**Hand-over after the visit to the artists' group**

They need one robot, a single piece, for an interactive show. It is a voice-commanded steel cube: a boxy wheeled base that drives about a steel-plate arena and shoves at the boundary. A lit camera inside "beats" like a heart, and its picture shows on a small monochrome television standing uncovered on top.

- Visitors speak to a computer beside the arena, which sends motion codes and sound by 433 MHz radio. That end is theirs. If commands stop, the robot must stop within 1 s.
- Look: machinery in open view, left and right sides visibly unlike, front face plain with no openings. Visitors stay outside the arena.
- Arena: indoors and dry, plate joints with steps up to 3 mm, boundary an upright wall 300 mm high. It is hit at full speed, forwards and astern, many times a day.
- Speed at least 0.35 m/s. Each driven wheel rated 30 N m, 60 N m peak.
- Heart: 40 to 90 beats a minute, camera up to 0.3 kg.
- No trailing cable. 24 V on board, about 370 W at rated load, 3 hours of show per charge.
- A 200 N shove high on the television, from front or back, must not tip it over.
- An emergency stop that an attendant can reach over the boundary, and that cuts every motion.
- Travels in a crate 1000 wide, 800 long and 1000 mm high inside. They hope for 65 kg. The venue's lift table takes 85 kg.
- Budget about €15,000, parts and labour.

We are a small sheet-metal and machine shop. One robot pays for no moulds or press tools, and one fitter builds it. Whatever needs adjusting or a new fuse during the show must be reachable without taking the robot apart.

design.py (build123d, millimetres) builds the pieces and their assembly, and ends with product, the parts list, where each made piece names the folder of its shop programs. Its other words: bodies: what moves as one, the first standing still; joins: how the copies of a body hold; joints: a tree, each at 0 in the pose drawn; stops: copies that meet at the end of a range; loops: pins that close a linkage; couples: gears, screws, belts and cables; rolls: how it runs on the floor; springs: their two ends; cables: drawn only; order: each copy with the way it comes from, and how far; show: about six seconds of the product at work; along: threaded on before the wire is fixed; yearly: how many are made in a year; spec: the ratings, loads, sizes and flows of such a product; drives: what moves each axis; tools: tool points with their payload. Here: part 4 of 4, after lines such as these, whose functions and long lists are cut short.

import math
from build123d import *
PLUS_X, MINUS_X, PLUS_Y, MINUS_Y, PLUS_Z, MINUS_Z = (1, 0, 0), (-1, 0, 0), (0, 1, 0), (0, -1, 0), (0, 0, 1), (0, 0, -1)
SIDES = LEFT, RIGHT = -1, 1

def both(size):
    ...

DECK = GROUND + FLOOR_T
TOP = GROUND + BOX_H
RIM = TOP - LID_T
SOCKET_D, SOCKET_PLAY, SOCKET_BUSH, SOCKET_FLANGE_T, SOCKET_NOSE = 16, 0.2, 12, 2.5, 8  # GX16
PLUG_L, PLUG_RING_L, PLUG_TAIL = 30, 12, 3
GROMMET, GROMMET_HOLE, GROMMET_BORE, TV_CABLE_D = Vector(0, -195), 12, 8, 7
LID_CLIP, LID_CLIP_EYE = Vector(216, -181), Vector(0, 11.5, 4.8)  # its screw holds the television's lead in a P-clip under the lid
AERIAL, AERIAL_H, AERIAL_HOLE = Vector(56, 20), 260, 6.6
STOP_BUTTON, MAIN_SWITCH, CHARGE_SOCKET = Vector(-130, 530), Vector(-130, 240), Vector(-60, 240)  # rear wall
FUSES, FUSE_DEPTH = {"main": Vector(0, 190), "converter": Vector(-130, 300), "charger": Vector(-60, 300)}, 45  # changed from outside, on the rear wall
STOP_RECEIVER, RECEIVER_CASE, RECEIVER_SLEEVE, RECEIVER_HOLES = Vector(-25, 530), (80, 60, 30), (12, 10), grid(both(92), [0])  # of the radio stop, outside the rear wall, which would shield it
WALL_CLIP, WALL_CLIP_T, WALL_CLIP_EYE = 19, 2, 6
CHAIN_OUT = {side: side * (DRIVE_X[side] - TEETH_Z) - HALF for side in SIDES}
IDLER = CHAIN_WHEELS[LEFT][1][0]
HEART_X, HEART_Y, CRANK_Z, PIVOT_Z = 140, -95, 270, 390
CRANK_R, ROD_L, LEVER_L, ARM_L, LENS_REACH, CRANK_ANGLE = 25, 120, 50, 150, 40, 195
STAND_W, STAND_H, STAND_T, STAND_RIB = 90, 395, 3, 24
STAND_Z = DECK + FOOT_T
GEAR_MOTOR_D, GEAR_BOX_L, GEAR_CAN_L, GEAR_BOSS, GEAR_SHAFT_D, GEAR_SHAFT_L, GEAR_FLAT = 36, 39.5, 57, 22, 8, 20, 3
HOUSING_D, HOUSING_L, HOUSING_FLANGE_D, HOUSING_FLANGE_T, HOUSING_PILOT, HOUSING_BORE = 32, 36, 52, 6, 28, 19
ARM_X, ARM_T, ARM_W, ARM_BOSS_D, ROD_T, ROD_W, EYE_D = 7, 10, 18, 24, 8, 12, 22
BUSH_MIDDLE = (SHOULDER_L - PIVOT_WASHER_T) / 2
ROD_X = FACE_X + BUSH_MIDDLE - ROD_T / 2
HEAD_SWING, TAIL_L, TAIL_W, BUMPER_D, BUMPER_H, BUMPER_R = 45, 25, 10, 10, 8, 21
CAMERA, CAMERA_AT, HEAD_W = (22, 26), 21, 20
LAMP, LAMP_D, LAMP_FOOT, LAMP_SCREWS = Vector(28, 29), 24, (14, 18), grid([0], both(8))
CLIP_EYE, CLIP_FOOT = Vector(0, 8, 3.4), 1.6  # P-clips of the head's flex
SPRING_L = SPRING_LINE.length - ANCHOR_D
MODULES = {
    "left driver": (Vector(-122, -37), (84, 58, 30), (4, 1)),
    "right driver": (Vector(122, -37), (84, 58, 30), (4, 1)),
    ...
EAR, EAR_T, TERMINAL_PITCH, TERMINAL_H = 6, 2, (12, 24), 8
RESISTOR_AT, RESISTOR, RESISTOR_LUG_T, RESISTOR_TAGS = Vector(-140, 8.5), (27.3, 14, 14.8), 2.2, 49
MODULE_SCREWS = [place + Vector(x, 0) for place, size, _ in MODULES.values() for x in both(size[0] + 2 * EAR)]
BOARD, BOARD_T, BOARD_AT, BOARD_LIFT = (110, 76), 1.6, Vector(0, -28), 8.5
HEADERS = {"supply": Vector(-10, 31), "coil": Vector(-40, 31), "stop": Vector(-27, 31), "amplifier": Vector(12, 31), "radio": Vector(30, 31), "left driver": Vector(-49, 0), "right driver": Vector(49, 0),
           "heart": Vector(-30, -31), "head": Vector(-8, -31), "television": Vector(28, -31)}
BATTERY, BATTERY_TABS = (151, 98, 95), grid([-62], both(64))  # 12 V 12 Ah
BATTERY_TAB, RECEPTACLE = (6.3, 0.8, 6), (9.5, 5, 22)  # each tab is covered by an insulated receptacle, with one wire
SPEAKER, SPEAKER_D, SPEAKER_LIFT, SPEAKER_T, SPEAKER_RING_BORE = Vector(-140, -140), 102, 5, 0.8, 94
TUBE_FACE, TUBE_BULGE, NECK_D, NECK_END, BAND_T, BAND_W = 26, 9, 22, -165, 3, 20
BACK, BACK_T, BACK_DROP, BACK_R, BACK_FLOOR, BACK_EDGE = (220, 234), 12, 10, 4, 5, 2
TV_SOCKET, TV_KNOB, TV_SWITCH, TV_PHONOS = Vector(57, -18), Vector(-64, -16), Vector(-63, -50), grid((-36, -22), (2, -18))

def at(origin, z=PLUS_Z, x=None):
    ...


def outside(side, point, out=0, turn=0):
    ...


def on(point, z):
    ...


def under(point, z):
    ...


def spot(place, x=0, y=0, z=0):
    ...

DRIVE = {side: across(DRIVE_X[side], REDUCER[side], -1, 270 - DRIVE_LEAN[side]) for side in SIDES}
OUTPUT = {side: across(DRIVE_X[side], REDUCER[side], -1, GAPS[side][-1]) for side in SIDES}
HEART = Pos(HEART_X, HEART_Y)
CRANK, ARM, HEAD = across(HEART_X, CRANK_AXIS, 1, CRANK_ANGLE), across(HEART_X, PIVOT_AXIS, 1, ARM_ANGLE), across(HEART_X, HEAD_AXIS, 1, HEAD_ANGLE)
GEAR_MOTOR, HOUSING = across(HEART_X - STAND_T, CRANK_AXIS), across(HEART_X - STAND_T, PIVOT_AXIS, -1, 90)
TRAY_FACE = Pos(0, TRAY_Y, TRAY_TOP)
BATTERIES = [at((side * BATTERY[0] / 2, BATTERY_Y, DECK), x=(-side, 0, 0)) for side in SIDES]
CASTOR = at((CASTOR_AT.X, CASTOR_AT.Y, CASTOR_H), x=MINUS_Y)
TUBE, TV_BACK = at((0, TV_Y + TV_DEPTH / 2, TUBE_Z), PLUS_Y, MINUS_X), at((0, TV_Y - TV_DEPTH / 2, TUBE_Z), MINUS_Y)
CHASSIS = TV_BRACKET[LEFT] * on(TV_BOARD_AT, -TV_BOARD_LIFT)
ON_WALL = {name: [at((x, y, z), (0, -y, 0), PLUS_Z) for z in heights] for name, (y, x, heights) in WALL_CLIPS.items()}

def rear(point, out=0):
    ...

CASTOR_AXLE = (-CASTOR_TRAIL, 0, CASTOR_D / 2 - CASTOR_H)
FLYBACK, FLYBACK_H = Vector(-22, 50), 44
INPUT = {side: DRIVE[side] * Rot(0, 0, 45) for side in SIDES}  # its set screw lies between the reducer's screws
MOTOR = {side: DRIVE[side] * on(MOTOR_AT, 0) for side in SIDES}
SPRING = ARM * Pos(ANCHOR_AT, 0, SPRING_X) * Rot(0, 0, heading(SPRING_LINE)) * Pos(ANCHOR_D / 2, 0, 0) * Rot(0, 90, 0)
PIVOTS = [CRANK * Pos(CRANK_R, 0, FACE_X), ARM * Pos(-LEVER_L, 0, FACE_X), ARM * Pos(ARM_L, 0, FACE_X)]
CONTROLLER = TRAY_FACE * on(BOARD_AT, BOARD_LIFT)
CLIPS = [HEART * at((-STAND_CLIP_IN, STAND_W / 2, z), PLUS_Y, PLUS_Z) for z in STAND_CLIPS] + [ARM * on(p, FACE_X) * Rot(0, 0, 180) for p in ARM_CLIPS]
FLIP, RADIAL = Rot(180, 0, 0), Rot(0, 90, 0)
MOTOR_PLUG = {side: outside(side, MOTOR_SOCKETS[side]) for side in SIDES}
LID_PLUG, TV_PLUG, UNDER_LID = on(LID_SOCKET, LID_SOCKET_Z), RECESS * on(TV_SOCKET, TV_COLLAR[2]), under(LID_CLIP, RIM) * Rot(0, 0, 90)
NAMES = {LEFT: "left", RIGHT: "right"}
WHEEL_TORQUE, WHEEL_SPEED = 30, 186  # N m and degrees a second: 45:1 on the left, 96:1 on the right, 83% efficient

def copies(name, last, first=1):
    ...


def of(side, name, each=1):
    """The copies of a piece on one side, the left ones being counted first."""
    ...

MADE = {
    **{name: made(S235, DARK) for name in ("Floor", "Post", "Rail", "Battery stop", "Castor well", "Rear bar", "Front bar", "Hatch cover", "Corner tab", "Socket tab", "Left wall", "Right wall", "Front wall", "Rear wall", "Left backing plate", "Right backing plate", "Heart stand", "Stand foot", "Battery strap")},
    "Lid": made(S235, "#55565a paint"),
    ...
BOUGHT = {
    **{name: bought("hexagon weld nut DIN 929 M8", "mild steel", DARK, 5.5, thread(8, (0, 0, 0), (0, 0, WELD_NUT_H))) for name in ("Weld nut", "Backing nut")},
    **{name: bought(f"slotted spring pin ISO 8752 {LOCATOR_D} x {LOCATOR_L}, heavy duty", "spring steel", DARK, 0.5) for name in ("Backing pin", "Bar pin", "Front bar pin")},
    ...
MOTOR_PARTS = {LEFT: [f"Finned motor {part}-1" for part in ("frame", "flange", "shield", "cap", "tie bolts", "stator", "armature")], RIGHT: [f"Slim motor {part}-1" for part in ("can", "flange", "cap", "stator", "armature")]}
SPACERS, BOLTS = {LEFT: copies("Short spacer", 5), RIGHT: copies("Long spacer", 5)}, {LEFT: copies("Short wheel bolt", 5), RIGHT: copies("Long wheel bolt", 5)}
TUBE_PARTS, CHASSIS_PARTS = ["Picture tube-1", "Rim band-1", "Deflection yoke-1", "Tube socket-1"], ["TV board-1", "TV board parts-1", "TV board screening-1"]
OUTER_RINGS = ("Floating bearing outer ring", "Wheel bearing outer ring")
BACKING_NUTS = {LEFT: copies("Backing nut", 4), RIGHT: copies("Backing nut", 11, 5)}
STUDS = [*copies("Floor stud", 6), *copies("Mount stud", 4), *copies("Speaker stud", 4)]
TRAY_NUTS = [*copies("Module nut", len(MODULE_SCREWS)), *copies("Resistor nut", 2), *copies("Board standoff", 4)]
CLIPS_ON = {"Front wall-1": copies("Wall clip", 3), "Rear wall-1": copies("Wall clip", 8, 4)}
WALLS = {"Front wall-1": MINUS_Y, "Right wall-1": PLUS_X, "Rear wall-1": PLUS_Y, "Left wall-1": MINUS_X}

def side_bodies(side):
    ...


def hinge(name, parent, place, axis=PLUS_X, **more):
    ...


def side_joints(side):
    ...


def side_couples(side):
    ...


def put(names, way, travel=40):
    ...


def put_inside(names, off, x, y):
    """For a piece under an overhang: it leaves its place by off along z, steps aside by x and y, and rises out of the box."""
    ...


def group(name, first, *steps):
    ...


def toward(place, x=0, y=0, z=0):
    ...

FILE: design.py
def box_steps():
    sides = [group(f"{name} wall", f"{name.capitalize()} backing plate-1", put(BACKING_NUTS[side], (-side, 0, 0)), put(of(side, "Backing pin", 2), (side, 0, 0)), put(f"{name.capitalize()} wall-1", (side, 0, 0)), *[put(copies("Hatch nut", 4), PLUS_X)] * (side == LEFT)) for side, name in NAMES.items()]
    return [{"put": ["Floor-1"]}, put(STUDS, MINUS_Z),
            *[step for side, name in NAMES.items() for end, pin in (("rear", "Bar pin"), ("front", "Front bar pin"))
              for step in (group(f"{name} {end} bar", of(side, f"{end.capitalize()} bar"), put(of(side, pin, 2), PLUS_Z)), put(f"@{name} {end} bar", MINUS_Z))],
            put(copies("Post", 4), PLUS_Z), put(["Battery stop-1", "Castor well-1"], PLUS_Z, 620), *[put(c, PLUS_Z, 620) for c in copies("Rail", 4)], put("Socket tab-1", PLUS_Z, 130), *[put(c, PLUS_Z) for c in copies("Rail", 8, 5)],
            *[step for k in range(1, 5) for step in (group(f"tab {k}", f"Corner tab-{k}", put(f"Weld nut-{k}", MINUS_Z)), put(f"@tab {k}", PLUS_Z))],
            *sides, put("@left wall", MINUS_X), put("@right wall", PLUS_X), put("Front wall-1", MINUS_Y), put("Rear wall-1", PLUS_Y),
            *[{"put": clips, "path": [[0, -70 * WALLS[wall][1], 0], [0, 0, 420]]} for wall, clips in CLIPS_ON.items()],
            put(["Castor plate-1", "Castor fork-1", "Castor wheel-1"], MINUS_Z, 120), put(copies("Castor screw", 4), PLUS_Z, 620),
            *[{"put": copies("Castor nut", 4)[k::2], "path": [[0, 0, -14], [x, 0, 0], [0, 0, -110]]} for k, x in enumerate(both(40))],
            *[put(copies(name, 4), MINUS_Z) for name in ("Skid", "Skid washer", "Skid screw")]]


def wheel_steps(side):
    name, out, back = NAMES[side], (side, 0, 0), (-side, 0, 0)
    floating, fixed = [of(side, f"{bearing} bearing inner ring") + of(side, f"{bearing} bearing outer ring") for bearing in ("Floating", "Wheel")]
    return [put(of(side, "Motor socket"), out), put(of(side, "Motor socket nut"), back),
            group(f"{name} axle", of(side, "Axle plate"), put(of(side, "Stub axle"), out)), put(f"@{name} axle", out), put(of(side, "Axle screw", 4), out),
            group(f"{name} wheel", of(side, "Hub"), put(fixed, out), put(of(side, "Bore circlip"), out), put(floating, back),
                  put(of(side, "Wheel disc"), out), put(of(side, "Tyre"), out), put(of(side, "Hub screw", 6), out), put(BOLTS[side], out, 110), put(SPACERS[side], back, 110), put(of(side, "Wheel sprocket"), back, 110), put(of(side, "Wheel nut", 5), back)),
            put(f"@{name} wheel", out, 140), put(of(side, "Clamp ring"), out), put(of(side, "Axle nut"), out)]


def drive_steps(side):
    name, radials = NAMES[side], [toward(shaft[side], x=1) for shaft in (INPUT, MOTOR)]
    case = f"{name.capitalize()} belt case-1"
    sprocket = [put(of(side, "Sprocket key"), toward(OUTPUT[side], x=1), 10), put(f"{name.capitalize()} drive sprocket-1", MINUS_X), put(of(side, "Sprocket set screw"), toward(OUTPUT[side], x=1), 20)]
    bench = [put(of(side, "Dowel", 2), PLUS_X), put([*of(side, "Reducer case"), *of(side, "Reducer input"), *of(side, "Reducer output")], MINUS_X), put(of(side, "Reducer washer", 4), PLUS_X), put(of(side, "Reducer screw", 4), PLUS_X), put(MOTOR_PARTS[side], MINUS_X), put(of(side, "Motor screw", 4), PLUS_X),
             *[put(c, way, 10) for c, way in zip(of(side, "Pulley key", 2), radials)], put(of(side, "Pulley") + of(side, "Motor pulley"), PLUS_X), *[put(c, way, 60) for c, way in zip(of(side, "Pulley set screw", 2), radials)],
             {"put": of(side, "Belt"), "in_place": "wound"},  # the endless belt is looped over the flanged pulley and pushed onto the plain one
             put(case, PLUS_X), put(of(side, "Window plug"), toward(DRIVE[side], y=1), 10)]
    chain = {"put": [f"{name.capitalize()} chain-1"], "in_place": "wound"}  # closed by a connecting link, its clip toward the wall
    plug = put(of(side, "Motor plug ring") + of(side, "Motor plug"), (side, 0, 0))
    if side == RIGHT:
        return [group("right drive", "Right drive plate-1", *bench, put(copies("Case screw", 4), PLUS_X, 50), *sprocket), put(copies("Right drive stud", 3), PLUS_X, 120), put(copies("Standoff", 3), PLUS_X, 100),
                put("@right drive", PLUS_X, 160), put(copies("Right drive washer", 3), PLUS_X), put(copies("Right drive nut", 3), PLUS_X), chain, plug]
    return [group("left drive", "Left drive plate-1", *bench), put("@left drive", MINUS_X, 130), put(copies("Left drive screw", 4), MINUS_X, 70), *sprocket, put("Sprocket washer-1", MINUS_X), put("Sprocket screw-1", MINUS_X),
            group("idler", "Idler plate-1", put("Idler post-1", MINUS_X)), put("@idler", MINUS_X, 130), put(copies("Idler plate washer", 4), MINUS_X), put(copies("Idler plate screw", 4), MINUS_X),
            put(["Idler inner ring-1", "Idler sprocket-1"], MINUS_X), put("Idler washer-1", MINUS_X), put("Idler screw-1", MINUS_X), chain, plug]


def heart_steps():
    bearings = list(zip(copies("Pivot bearing inner ring", 2), copies("Pivot bearing outer ring", 2)))
    return [group("pivot", "Pivot housing-1", put(bearings[0], PLUS_X), put(bearings[1], MINUS_X), put("Pivot shaft-1", PLUS_X, 70), put("Shaft circlip-1", MINUS_X), put("Shaft circlip-2", PLUS_X)),
            group("rod", "Connecting rod-1", put(copies("Bush", 2), PLUS_X)),
            group("head", "Head-1", put(["Bush-3", "Head spring anchor-1", "Camera-1", "Lamp-1"], PLUS_X), put(copies("Camera screw", 2) + copies("Lamp screw", 2), MINUS_X)),
            group("heart", "Heart stand-1", put("Stand foot-1", MINUS_Z), put(["Heart motor-1", "Heart motor shaft-1"], MINUS_X), put(copies("Heart motor screw", 4), PLUS_X), put("@pivot", MINUS_X), put(copies("Housing screw", 3), PLUS_X),
                  put(["Crank-1", "Arm-1"], PLUS_X), put("Crank set screw-1", toward(CRANK, y=1), 12), put("Arm set screw-1", toward(ARM, y=1), 12), put([*copies("Head stop", 2), "Arm spring anchor-1"], PLUS_X),
                  *[put(copies(name, last, last - 1), way) for last, way in ((2, PLUS_Y), (4, PLUS_X)) for name in ("Cable clip", "Clip screw")], put("@rod", PLUS_X), put("@head", PLUS_X),
                  put(copies("Pivot washer", 3), PLUS_X), put(copies("Shoulder screw", 3), PLUS_X), put("Head spring-1", PLUS_X)),
            put("@heart", PLUS_Z, 620), put(copies("Stand nut", 4), PLUS_Z, 620)]


def electrics_steps():
    modules = [*copies("Motor driver", 2), "Tray inlet-1", "Contactor-1", "Converter-1", "Amplifier-1", "Radio-1", "Brake resistor-1"]
    return [put("Speaker ring-1", PLUS_Z, 620), put(["Speaker frame-1", "Speaker cone-1"], PLUS_Z, 620), put(copies("Speaker nut", 4), PLUS_Z),
            put("Battery-1", PLUS_Z, 620), put("Battery-2", PLUS_Z, 620), group("strap", "Battery strap-1", put(copies("Battery cushion", 2), MINUS_Z)), put("@strap", PLUS_Z, 620), put(copies("Strap nut", 2), PLUS_Z),
            *[put([f"Mount {part}-{k}" for part in ("base", "rubber", "top")], PLUS_Z) for k in range(1, 5)],
            group("tray", "Tray-1", put(TRAY_NUTS, MINUS_Z), put(modules, PLUS_Z), put(copies("Module screw", len(MODULE_SCREWS)) + copies("Resistor screw", 2), PLUS_Z), put("Controller-1", PLUS_Z), put(copies("Board screw", 4), PLUS_Z)),
            put("@tray", PLUS_Z, 620), put(copies("Tray nut", 4), PLUS_Z),
            put(["Stop button body-1", "Stop button head-1"], PLUS_Y), put(["Main switch-1", "Charge socket-1", "Main fuse holder-1", *copies("Fuse holder", 2)], PLUS_Y, 50),
            put(["Stop button nut-1", "Main switch nut-1", "Charge socket nut-1", *copies("Fuse holder nut", 3)], MINUS_Y, 50), put("Stop button contacts-1", MINUS_Y),
            put("Stop receiver-1", PLUS_Y), put(copies("Receiver screw", 2), PLUS_Y), put(copies("Receiver nut", 2), MINUS_Y),
            put_inside(copies("Battery receptacle", 4), 20, 0, -60), put_inside(["Lid socket-1"], 20, 50, 50), put_inside(["Lid socket nut-1"], -20, 50, 50)]


def lid_steps():
    return [group("TV back", "TV back-1", put("TV socket collar-1", MINUS_Y), put(["TV socket-1", "TV brightness control-1", "TV switch-1", *copies("Phono socket", 4)], MINUS_Y), put(["TV socket nut-1", "TV brightness nut-1", "TV switch nut-1", *copies("Phono nut", 4)], PLUS_Y)),
            *[group(f"{name} bracket", of(side, "TV bracket"), put(of(side, "TV tab nut", 4)[:2], MINUS_Y), put(of(side, "TV tab nut", 4)[2:], PLUS_Y), *[put(copies("TV standoff", 4), PLUS_X)] * (side == LEFT)) for side, name in NAMES.items()],
            group("lid", "Lid-1", put(["Grommet-1", "Aerial-1", *copies("TV sleeve", 4)], PLUS_Z), put("Aerial nut-1", MINUS_Z), {"put": ["Cable tie-1"], "in_place": "tied"},
                  put("Lid clip washer-1", PLUS_Z), put("Lid clip screw-1", PLUS_Z), put("Lid clip-1", MINUS_Z), put("Lid clip nut-1", MINUS_Z), put(copies("TV pad", 4), PLUS_Z),
                  put("@left bracket", PLUS_Z), put("@right bracket", PLUS_Z), put(copies("TV pad", 8, 5), PLUS_Z), put(copies("TV foot washer", 4), PLUS_Z), put(copies("TV foot screw", 4), PLUS_Z), put(copies("TV foot nut", 4), MINUS_Z),
                  put(TUBE_PARTS, PLUS_Y, 200), put(copies("Tube screw", 4), PLUS_Y), put(CHASSIS_PARTS, MINUS_X, 60), put(copies("TV board screw", 4), MINUS_X),
                  put("@TV back", MINUS_Y), put(copies("TV back screw", 4), MINUS_Y), put(["TV plug ring-1", "TV plug-1"], MINUS_Y)),
            put_inside(["Lid plug ring-1", "Lid plug-1"], 20, 50, 50), put("@lid", PLUS_Z), put(copies("Lid washer", 4), PLUS_Z), put(copies("Lid screw", 4), PLUS_Z),
            put("Hatch cover-1", MINUS_X), put(copies("Hatch screw", 4), MINUS_X)]


def via(place, x=0, y=0, z=0, way=None, body="frame"):
    """A point on a cable's way, and its heading there, both as seen from the place."""
    return body, Vector(spot(place, x, y, z)), way and Vector(toward(place, *way))


def cable(d, colour, *way):
    """A bare (x, y, z) lies on the frame; where no heading is given, the cable heads from the point before to the one after."""
    way = [point if isinstance(point[0], str) else via(Pos(point)) for point in way]
    return {"d": d, "finish": f"{colour} rubber", "through": [[body, list(p), list((course or way[k + 1][1] - way[k - 1][1]).normalized())] for k, (body, p, course) in enumerate(way)]}


def terminal(name, column, row=0):
    place, size, ways = MODULES[name]
    return TRAY_FACE * on(place + Vector(*[(k - (count - 1) / 2) * pitch for k, count, pitch in zip((column, row), ways, TERMINAL_PITCH)]), size[2] + TERMINAL_H)


def header(name, x=0):
    return CONTROLLER * on(HEADERS[name] + Vector(x, 0), BOARD_T)


def pole(side, k):
    return BATTERIES[side == RIGHT] * on(BATTERY_TABS[k], BATTERY[2] + RECEPTACLE[2])


def lead(d, colour, start, *way):
    """From one terminal to another, square to both."""
    return cable(d, colour, via(start, way=PLUS_Z), *way[:-1], via(way[-1], way=MINUS_Z))

def jumper(d, colour, start, end, rise=0):
    """An arch between two upright terminals; rise lifts it over others."""
    a, b = start.position, end.position
    middle, across_tray, level = (a + b) / 2, Vector(b.X - a.X, b.Y - a.Y), max(a.Z, b.Z)
    legs = [[via(Pos(p.X, p.Y, level), way=way)] * (level - p.Z > 5) for p, way in ((a, PLUS_Z), (b, MINUS_Z))]
    return lead(d, colour, start, *legs[0], via(Pos(middle.X, middle.Y, level + min(across_tray.length / 2, 30) + rise), way=tuple(across_tray)), *legs[1], end)


def bridge(d, colour, start, end):
    """An arch between two terminals on the rear wall."""
    a, b = start.position, end.position
    span = Vector(b.X - a.X, 0, b.Z - a.Z)
    return lead(d, colour, start, via(Pos((a.X + b.X) / 2, min(a.Y, b.Y) - span.length / 2, (a.Z + b.Z) / 2), way=tuple(span)), end)


def poles(point, depth):
    return [rear(point + Vector(x, 0), -depth) * FLIP for x in both(10)]


def plug_end(place):
    return place * Pos(0, 0, PLUG_L + PLUG_TAIL)


def socket_back(place):
    return place * under(Vector(), -SOCKET_BUSH)


def clipped(k, way):
    return via(CLIPS[k], *CLIP_EYE, way, "frame" if k < 2 else "arm")


def up_wall(name):
    return [via(place, z=WALL_CLIP_EYE, way=PLUS_X) for place in ON_WALL[name]]


RESISTOR_ENDS = [TRAY_FACE * on(RESISTOR_AT + Vector(x, 0), RESISTOR[2] / 2 + 1) for x in both(RESISTOR_TAGS - 2)]
SWITCH_POLES, CHARGE_POLES, FUSE_POLES = poles(MAIN_SWITCH, 34), poles(CHARGE_SOCKET, SOCKET_BUSH), {name: poles(point, FUSE_DEPTH) for name, point in FUSES.items()}
BEHIND_BACK = TV_BACK * Pos(0, 0, BACK_FLOOR - 12)

# Rails: 24 V from two 12 V 12 Ah batteries, with the 30 A fuse in the link between them, through the main switch and the tray's keyed inlet, in 4 mm2 wire.
#   The charging socket has a 5 A fuse. The tyres slip at under half the rated torque; the mean draw is about 60 W, and a charge lasts 4 hours.
#   24 V drive rail, 26 A peak: through the contactor to the two drivers, in 2.5 mm2 wire.
#   12 V, 4.5 A of 8: through a 5 A fuse to the converter, then to the controller. A third core brings the pack's voltage: at 23 V the controller
#     asks for the charger, and at 22 V the converter switches off, and with it the contactor and every load.
#   12 V branches, each behind a resettable fuse on the controller: stop loop 2.5 A, head 0.5 A, television 1.35 A, amplifier 1.35 A.
#   5 V, 0.1 A: the controller's regulator, for its processor, the radio and the drivers' inputs.
# Left and right motor, 6.5 A rated and 13 A peak: a 20 A H-bridge each, 2 x 1.5 mm2 cable, and a keyed plug on the wall.
#   Moves are timed, without encoders; each driver reports its current, by which the controller feels the boundary and backs off.
# Heart motor, 2 A: Q1 of the controller, two 0.75 mm2 wires. Lamp: Q3.
# Radio: motion codes and sound. The microphone, the computer that judges the spoken orders and its transmitter stand beside the arena, and are left out.
# Stop button, on 5 x 0.34 mm2: one NC contact feeds the contactor's coil and the other the heart motor, so it cuts all three drives.
#   The radio stop's receiver has a contact in series with each, spliced in at the button on 6 x 0.34 mm2, and is fed from the same loop.
#   Q2 also opens the contactor when no command has come for 0.5 s.
#   At rest the contactor lays the drive rail on the resistor, and the motors brake through the bridges' diodes in about 0.3 s.
# The lid slides back on the rim, and the television's and the aerial's leads are unplugged under it. The lid's lead is threaded before its inner plug is fitted.
CABLES = [
    lead(4, "black", pole(LEFT, 1), (-112, 196, 182), (-40, 170, 190), FUSE_POLES["main"][0]),
    lead(4, "black", pole(RIGHT, 0), (112, 196, 182), (40, 170, 190), FUSE_POLES["main"][1]),
    lead(4, "red", pole(LEFT, 0), (-137, 162, 212), SWITCH_POLES[0]),
    lead(4, "red", SWITCH_POLES[1], (-122, 150, 232), (-134, 108, 165), terminal("inlet", 2, 1)),
    jumper(4, "black", pole(RIGHT, 1), terminal("inlet", 1, 1)),
    bridge(2.5, "red", SWITCH_POLES[1], FUSE_POLES["converter"][1]),
    lead(2.5, "red", FUSE_POLES["converter"][0], (-148, 145, 278), (-162, 106, 165), terminal("inlet", 0, 1)),
    bridge(2.5, "red", SWITCH_POLES[0], FUSE_POLES["charger"][0]),
    bridge(2.5, "red", FUSE_POLES["charger"][1], CHARGE_POLES[0]),
    lead(2.5, "black", CHARGE_POLES[1], (-70, 165, 228), (-142, 110, 160), terminal("inlet", 1, 1)),
    jumper(4, "red", terminal("inlet", 2, 0), terminal("contactor", 0, 1)),
    jumper(4, "black", terminal("inlet", 1, 0), terminal("left driver", 1)),
    jumper(2.5, "red", terminal("inlet", 0, 0), terminal("converter", 0), 34),
    jumper(2.5, "black", terminal("inlet", 1, 0), terminal("converter", 1), 44),
    jumper(3.5, "red", terminal("contactor", 0, 0), terminal("left driver", 2)),
    jumper(3.5, "red", terminal("contactor", 0, 0), terminal("right driver", 1), 25),
    jumper(3.5, "black", terminal("right driver", 2), terminal("left driver", 1), 62),
    jumper(3, "red", terminal("contactor", 1, 0), RESISTOR_ENDS[1], 12),
    jumper(3, "black", RESISTOR_ENDS[0], terminal("left driver", 1)),
    jumper(4, "grey", terminal("converter", 2), header("supply")),
    jumper(3, "grey", header("coil"), terminal("contactor", 1, 1)),
    jumper(3.5, "grey", header("left driver"), terminal("left driver", 3)),
    jumper(3.5, "grey", header("right driver"), terminal("right driver", 0)),
    jumper(3.5, "grey", header("amplifier"), terminal("amplifier", 0)),
    jumper(3.5, "grey", header("radio"), terminal("radio", 0), 14),
    jumper(3, "grey", terminal("radio", 1), terminal("amplifier", 1)),
    lead(3, "black", terminal("radio", 2), (146, 125, 190), (84, 222, 218), *up_wall("aerial"), (68, 215, 578), (64, 180, 530), (60, 130, 450), (58, 60, 455), (56, 24, 540), under(AERIAL, TOP - 10)),
    lead(3.5, "grey", terminal("amplifier", 2), (70, 35, 128), (-40, -50, 132), (-112, -112, 112), on(SPEAKER + Vector(14, 14), DECK + SPEAKER_LIFT + 38)),
    lead(5.5, "grey", header("stop"), (-60, 95, 185), (-165, 195, 212), *up_wall("stop"), (-176, 200, 482), via(Pos(-156, 166, 510), way=(5, 0, 4)), rear(STOP_BUTTON, -47) * FLIP),
    bridge(6, "grey", rear(STOP_BUTTON + Vector(0, 12), -47) * FLIP, rear(STOP_RECEIVER, -RECEIVER_SLEEVE[1]) * FLIP),
    *[lead(2, colour, header("heart", x), (-32 + x, -32, 150), (-22 + x, HEART_Y + 16 + y / 2, 225), (6, HEART_Y + y, 263), GEAR_MOTOR * under(Vector(y, 0), -GEAR_BOX_L - GEAR_CAN_L - 6)) for colour, x, y in (("red", -2.5, -12), ("black", 2.5, 12))],
    cable(4, "black", via(header("head"), way=PLUS_Z), (18, -22, 122), (106, -40, 152), clipped(0, PLUS_X), clipped(1, PLUS_X), via(HEART, -10, 49, 436, PLUS_Z), via(HEART, 8, 15, 484), via(HEART, 40, -40, 462), via(ARM, -32, 14, 46, (1, -3, 0), "arm"),
          via(ARM, 8, -7, 25, (4, 0, -1), "arm"), clipped(2, MINUS_X), clipped(3, MINUS_X), via(CLIPS[3], -5, *tuple(CLIP_EYE)[1:], MINUS_X, "arm"),
          via(ARM, 84, -14, 32, (4, 0, 3), "arm"), via(ARM, 104, 2, 46, (2, 2, 1), "arm"), via(ARM, 126, 13, 48, PLUS_X, "arm"), via(HEAD, CAMERA_AT - CAMERA[0] / 2, -4, 46, PLUS_X, "head")),
    cable(2, "black", via(HEAD, CAMERA_AT - CAMERA[0] / 2, 8, 46, MINUS_X, "head"), via(HEAD, 0, 19, 43, PLUS_Y, "head"), via(HEAD, LAMP.X - 12, LAMP.Y, 40, PLUS_X, "head")),
    cable(7, "black", via(Pos(-452, -178, 234), way=MINUS_X), (-486, -178, 228), (-507, -178, 202), (-495, -174, 168), (-458, -150, 142), (-400, -118, 135), via(plug_end(MOTOR_PLUG[LEFT]), way=MINUS_Z)),
    lead(7, "black", socket_back(MOTOR_PLUG[LEFT]), (-188, -88, 140), (-150, -26, 134), terminal("left driver", 0)),
    cable(7, "black", via(Pos(304, -256, 95), way=PLUS_Y), (310, -180, 76), via(Pos(318, -104, 72), way=PLUS_Y), via(plug_end(MOTOR_PLUG[RIGHT]), way=MINUS_Z)),
    lead(7, "black", socket_back(MOTOR_PLUG[RIGHT]), (194, -56, 98), (156, -20, 130), terminal("right driver", 3)),
    lead(TV_CABLE_D, "#3c3c3e", header("television"), (12, -40, 128), (-70, -120, 142), (-160, -215, 160), *up_wall("television"), via(ON_WALL["television"][-1], WALL_CLIP / 2 + 2, z=WALL_CLIP_EYE, way=PLUS_X), socket_back(LID_PLUG)),
    cable(TV_CABLE_D, "#3c3c3e", via(plug_end(LID_PLUG), way=PLUS_Z), via(Pos(-172, -214, 572), way=PLUS_X), (-90, -228, 530), via(Pos(20, -232, 500), way=PLUS_X), (120, -228, 516), (184, -218, 550), via(Pos(204, -212, 592), way=PLUS_Z),
          *[via(UNDER_LID, x, LID_CLIP_EYE.Y, LID_CLIP_EYE.Z, MINUS_X) for x in (6, -6)], via(Pos(170, -140, 606), way=MINUS_X), (90, -165, 580), via(Pos(32, -190, 570), way=MINUS_X),
          via(on(GROMMET, RIM - 12), way=PLUS_Z), via(on(GROMMET, TOP + 12), way=PLUS_Z),
          (10, -192, 705), (42, -190, 738), (82, -187, 745), (120, -184, 722), (126, -182, 686), via(Pos(94, -183, 668), way=MINUS_X), via(Pos(58, -180, 703), way=PLUS_Z), via(plug_end(TV_PLUG), way=MINUS_Z)),
    lead(4, "black", socket_back(TV_PLUG), (34, -62, 696), (-45, -58, 675), CHASSIS * Pos(-28, -72)),
    lead(3, "#505052", CHASSIS * on(FLYBACK, FLYBACK_H), (-26, -30, 822), (-6, 14, 828), TUBE * at((0, 44, -53), (0, 1, -0.8))),
    lead(3, "black", TUBE * at((24, 0, -118), PLUS_X), CHASSIS * Pos(20, -8)),
    lead(3, "black", TUBE * at((20, 0, NECK_END - 8.8), PLUS_X), CHASSIS * Pos(-40, 14)),
    lead(2, "grey", BEHIND_BACK * under(TV_KNOB, 0), CHASSIS * Pos(-44, -4)),
    lead(2, "grey", BEHIND_BACK * under(TV_SWITCH, -4), CHASSIS * Pos(-44, -35)),
    *[lead(2, "grey", BEHIND_BACK * under(p, 0), CHASSIS * Pos(p.X + 14, p.Y + 16)) for p in TV_PHONOS],
]

HALF_BEATS = [(60, -10), (180, 20), (310, -10), (440, 22), (550, -15), (600, 25), (600, -15), (550, 25), (480, -18), (410, 28), (380, -18), (430, 30), (550, -20), (660, 30), (700, -20), (700, 0)]

product = {
    "name": "Voice-commanded steel cube",
    "yearly": 1,
    "pieces": {**{name: {"folder": name.lower().replace(" ", "_"), **piece} for name, piece in MADE.items()}, **BOUGHT},
    "bodies": {
        "frame": ["Floor-1"], **side_bodies(LEFT), **side_bodies(RIGHT), "idler": ["Idler sprocket-1"], "castor": ["Castor fork-1"], "castor wheel": ["Castor wheel-1"],
        "crank": ["Heart motor shaft-1", "Crank-1", "Crank set screw-1", "Pivot washer-1", "Shoulder screw-1"],
        "rod": ["Connecting rod-1", *copies("Bush", 2)],
        "arm": ["Arm-1", "Pivot shaft-1", *copies("Pivot bearing inner ring", 2), *copies("Shaft circlip", 2), "Arm set screw-1", *copies("Shoulder screw", 3, 2), *copies("Head stop", 2), "Arm spring anchor-1",
                *copies("Pivot washer", 3, 2), *copies("Cable clip", 4, 3), *copies("Clip screw", 4, 3)],
        "head": ["Head-1", "Bush-3", "Head spring anchor-1", "Camera-1", *copies("Camera screw", 2), "Lamp-1", *copies("Lamp screw", 2)],
        "stop button": ["Stop button head-1"],
    },
    "joins": [  # all screws in tapped holes go in with thread locker; only pivots and studs are listed
        *[[c, "Floor-1", "weld"] for c in (*copies("Post", 4), *copies("Rail", 4), "Battery stop-1", "Castor well-1", *copies("Rear bar", 2), *copies("Front bar", 2), *WALLS)],
        ["Castor well-1", "Rail-1", "weld"], ["Socket tab-1", "Post-1", "weld"],
        *[[c, piece, "press"] for side, name in NAMES.items() for pin, piece in (("Bar pin", *of(side, "Rear bar")), ("Front bar pin", *of(side, "Front bar")), ("Backing pin", f"{name.capitalize()} backing plate-1")) for c in of(side, pin, 2)],
        *[[c, f"Post-{(k + step) % 4 + 1}", "weld"] for k, wall in enumerate(WALLS) for c in (wall, f"Rail-{k + 1}", f"Rail-{k + 5}") for step in (0, 1)],
        *[[wall, f"Rail-{k + 5}", "weld"] for k, wall in enumerate(WALLS)],
        *[[f"{name} backing plate-1", f"Post-{k}", "weld"] for name, posts in (("Left", (1, 4)), ("Right", (2, 3))) for k in posts],
        *[[f"{name} backing plate-1", f"{name} wall-1", "weld"] for name in ("Left", "Right")],  # stitch welds
        *[[f"Corner tab-{k + 1}", c, "weld"] for k in range(4) for c in (f"Post-{(k + 2) % 4 + 1}", f"Weld nut-{k + 1}")],
        *[[c, f"{name.capitalize()} backing plate-1", "weld"] for side, name in NAMES.items() for c in BACKING_NUTS[side]], ["Heart stand-1", "Stand foot-1", "weld"],
        *[[c, "Floor-1", "press"] for c in STUDS], *[[c, "Tray-1", "press"] for c in TRAY_NUTS], *[[c, "Left wall-1", "press"] for c in copies("Hatch nut", 4)],
        *[[c, *of(side, "TV bracket"), "press"] for side in SIDES for c in of(side, "TV tab nut", 4)], *[[c, "TV bracket-1", "press"] for c in copies("TV standoff", 4)],
        *[[c, wall, "glue"] for wall, clips in CLIPS_ON.items() for c in clips], *[[c, "Battery strap-1", "glue"] for c in copies("Battery cushion", 2)],
        *[[f"Stub axle-{k}", f"Axle plate-{k}", "weld"] for k in (1, 2)], ["Idler post-1", "Idler plate-1", "weld"],
        *[[f"Tyre-{k}", f"Wheel disc-{k}", "glue"] for k in (1, 2)],
        *[[c, *of(side, "Hub"), "press"] for side in SIDES for race in OUTER_RINGS for c in of(side, race)],
        *[[c, f"{NAMES[side].capitalize()} drive plate-1", "press"] for side in SIDES for c in of(side, "Dowel", 2)],
        *[[*of(side, "Window plug"), f"{NAMES[side].capitalize()} belt case-1", "press"] for side in SIDES],
        *[[c, "Pivot housing-1", "press"] for c in copies("Pivot bearing outer ring", 2)],
        *[[c, "Connecting rod-1", "press"] for c in copies("Bush", 2)], ["Bush-3", "Head-1", "press"],
        ["Shoulder screw-1", "Crank-1", "glue"], *[[c, "Arm-1", "glue"] for c in copies("Shoulder screw", 3, 2)],  # thread locker
        *[[f"Right drive stud-{k}", c, "glue"] for k, c in enumerate(BACKING_NUTS[RIGHT][:3], 1)],  # thread locker
        *[[c, *of(side, "Battery"), "clamp"] for side in SIDES for c in of(side, "Battery receptacle", 2)],
        *[[c, "Floor-1", "rests"] for c in copies("Battery", 2)],  # between stops, and pressed down by the strap's cushions
        ["Grommet-1", "Lid-1", "snap"],
        ["Rim band-1", "Picture tube-1", "press"], *[[c, "TV board-1", "solder"] for c in CHASSIS_PARTS[1:]],
        ["Deflection yoke-1", "Picture tube-1", "glue"],  # clamped on the neck and wedged with glue by the tube's maker
    ],
    "joints": [
        *side_joints(LEFT), *side_joints(RIGHT), hinge("idler", "frame", outside(LEFT, IDLER, CHAIN_OUT[LEFT])),
        hinge("castor", "frame", CASTOR, PLUS_Z), hinge("castor wheel", "castor", CASTOR * Pos(CASTOR_AXLE)),
        hinge("crank", "frame", CRANK), hinge("rod", "crank", PIVOTS[0] * Pos(0, 0, BUSH_MIDDLE)), hinge("arm", "frame", HOUSING * Pos(0, 0, HOUSING_L / 2)),
        hinge("head", "arm", PIVOTS[2] * Pos(0, 0, BUSH_MIDDLE), range=[-HEAD_SWING, HEAD_SWING]),
        {"name": "stop button", "type": "slide", "on": "frame", "moves": "stop button", "at": list(spot(rear(STOP_BUTTON), z=15)), "axis": list(MINUS_Y), "range": [0, 5]},
    ],
    "stops": [{"joint": "head", "at": way * HEAD_SWING, "between": ["Head-1", stop]} for way, stop in zip((-1, 1), copies("Head stop", 2))],
    "loops": [{"between": ["rod", "arm"], "at": list(spot(PIVOTS[1], z=BUSH_MIDDLE)), "axis": list(PLUS_X)}],
    "couples": [*side_couples(LEFT), *side_couples(RIGHT), {"follows": "idler", "drive": "left wheel", "between": ["Idler sprocket-1", "Wheel sprocket-1"], "belt": "Left chain-1"}],
    "rolls": {"along": list(MINUS_Y), "wheels": [*[[f"{NAMES[side]} wheel", *of(side, "Tyre")] for side in SIDES], ["castor wheel", "Castor wheel-1"]]},
    "drives": [*[{"joint": f"{NAMES[side]} wheel", "by": MOTOR_PARTS[side][-2:], "rated": WHEEL_TORQUE, "peak": 2 * WHEEL_TORQUE, "speed": WHEEL_SPEED} for side in SIDES],
               {"joint": "crank", "by": ["Heart motor-1", "Heart motor shaft-1"], "rated": 1.5, "peak": 3, "speed": 540}],
    "tools": [{"on": "Camera-1", "at": list(spot(HEAD, LENS_REACH, 0, ROD_X + ROD_T + CAMERA[1] / 2)), "payload_kg": 0.3}],
    "springs": [{"copy": "Head spring-1", "from": ["arm", list(spot(SPRING))], "to": ["head", list(spot(SPRING, z=SPRING_L))]}],
    "cables": CABLES,
    "order": [*box_steps(), *wheel_steps(LEFT), *wheel_steps(RIGHT), *drive_steps(LEFT), *drive_steps(RIGHT), *electrics_steps(), *heart_steps(), *lid_steps()],
    "show": [{"light": True, "seconds": 0.4},
             *[{"move": {"roll": roll, "crank": 180 * k, "head": head}, "seconds": 0.35, "steady": True} for k, (roll, head) in enumerate(HALF_BEATS, 1)]],
    "spec": {"grams": 65000, "volts": 24, "watts": 370,
             "loads": [*[{"joint": f"{name} wheel", "newton_metres": 2 * WHEEL_TORQUE} for name in NAMES.values()],
                       {"on": "Heart stand-1", "newtons": 200, "way": list(PLUS_X), "at": [HEART_X - STAND_T, HEART_Y, STAND_Z + STAND_H - 5]},
                       {"on": "TV back-1", "newtons": 200, "way": list(PLUS_Y), "at": list(spot(TV_BACK, 0, 100, BACK_T))}]},
}
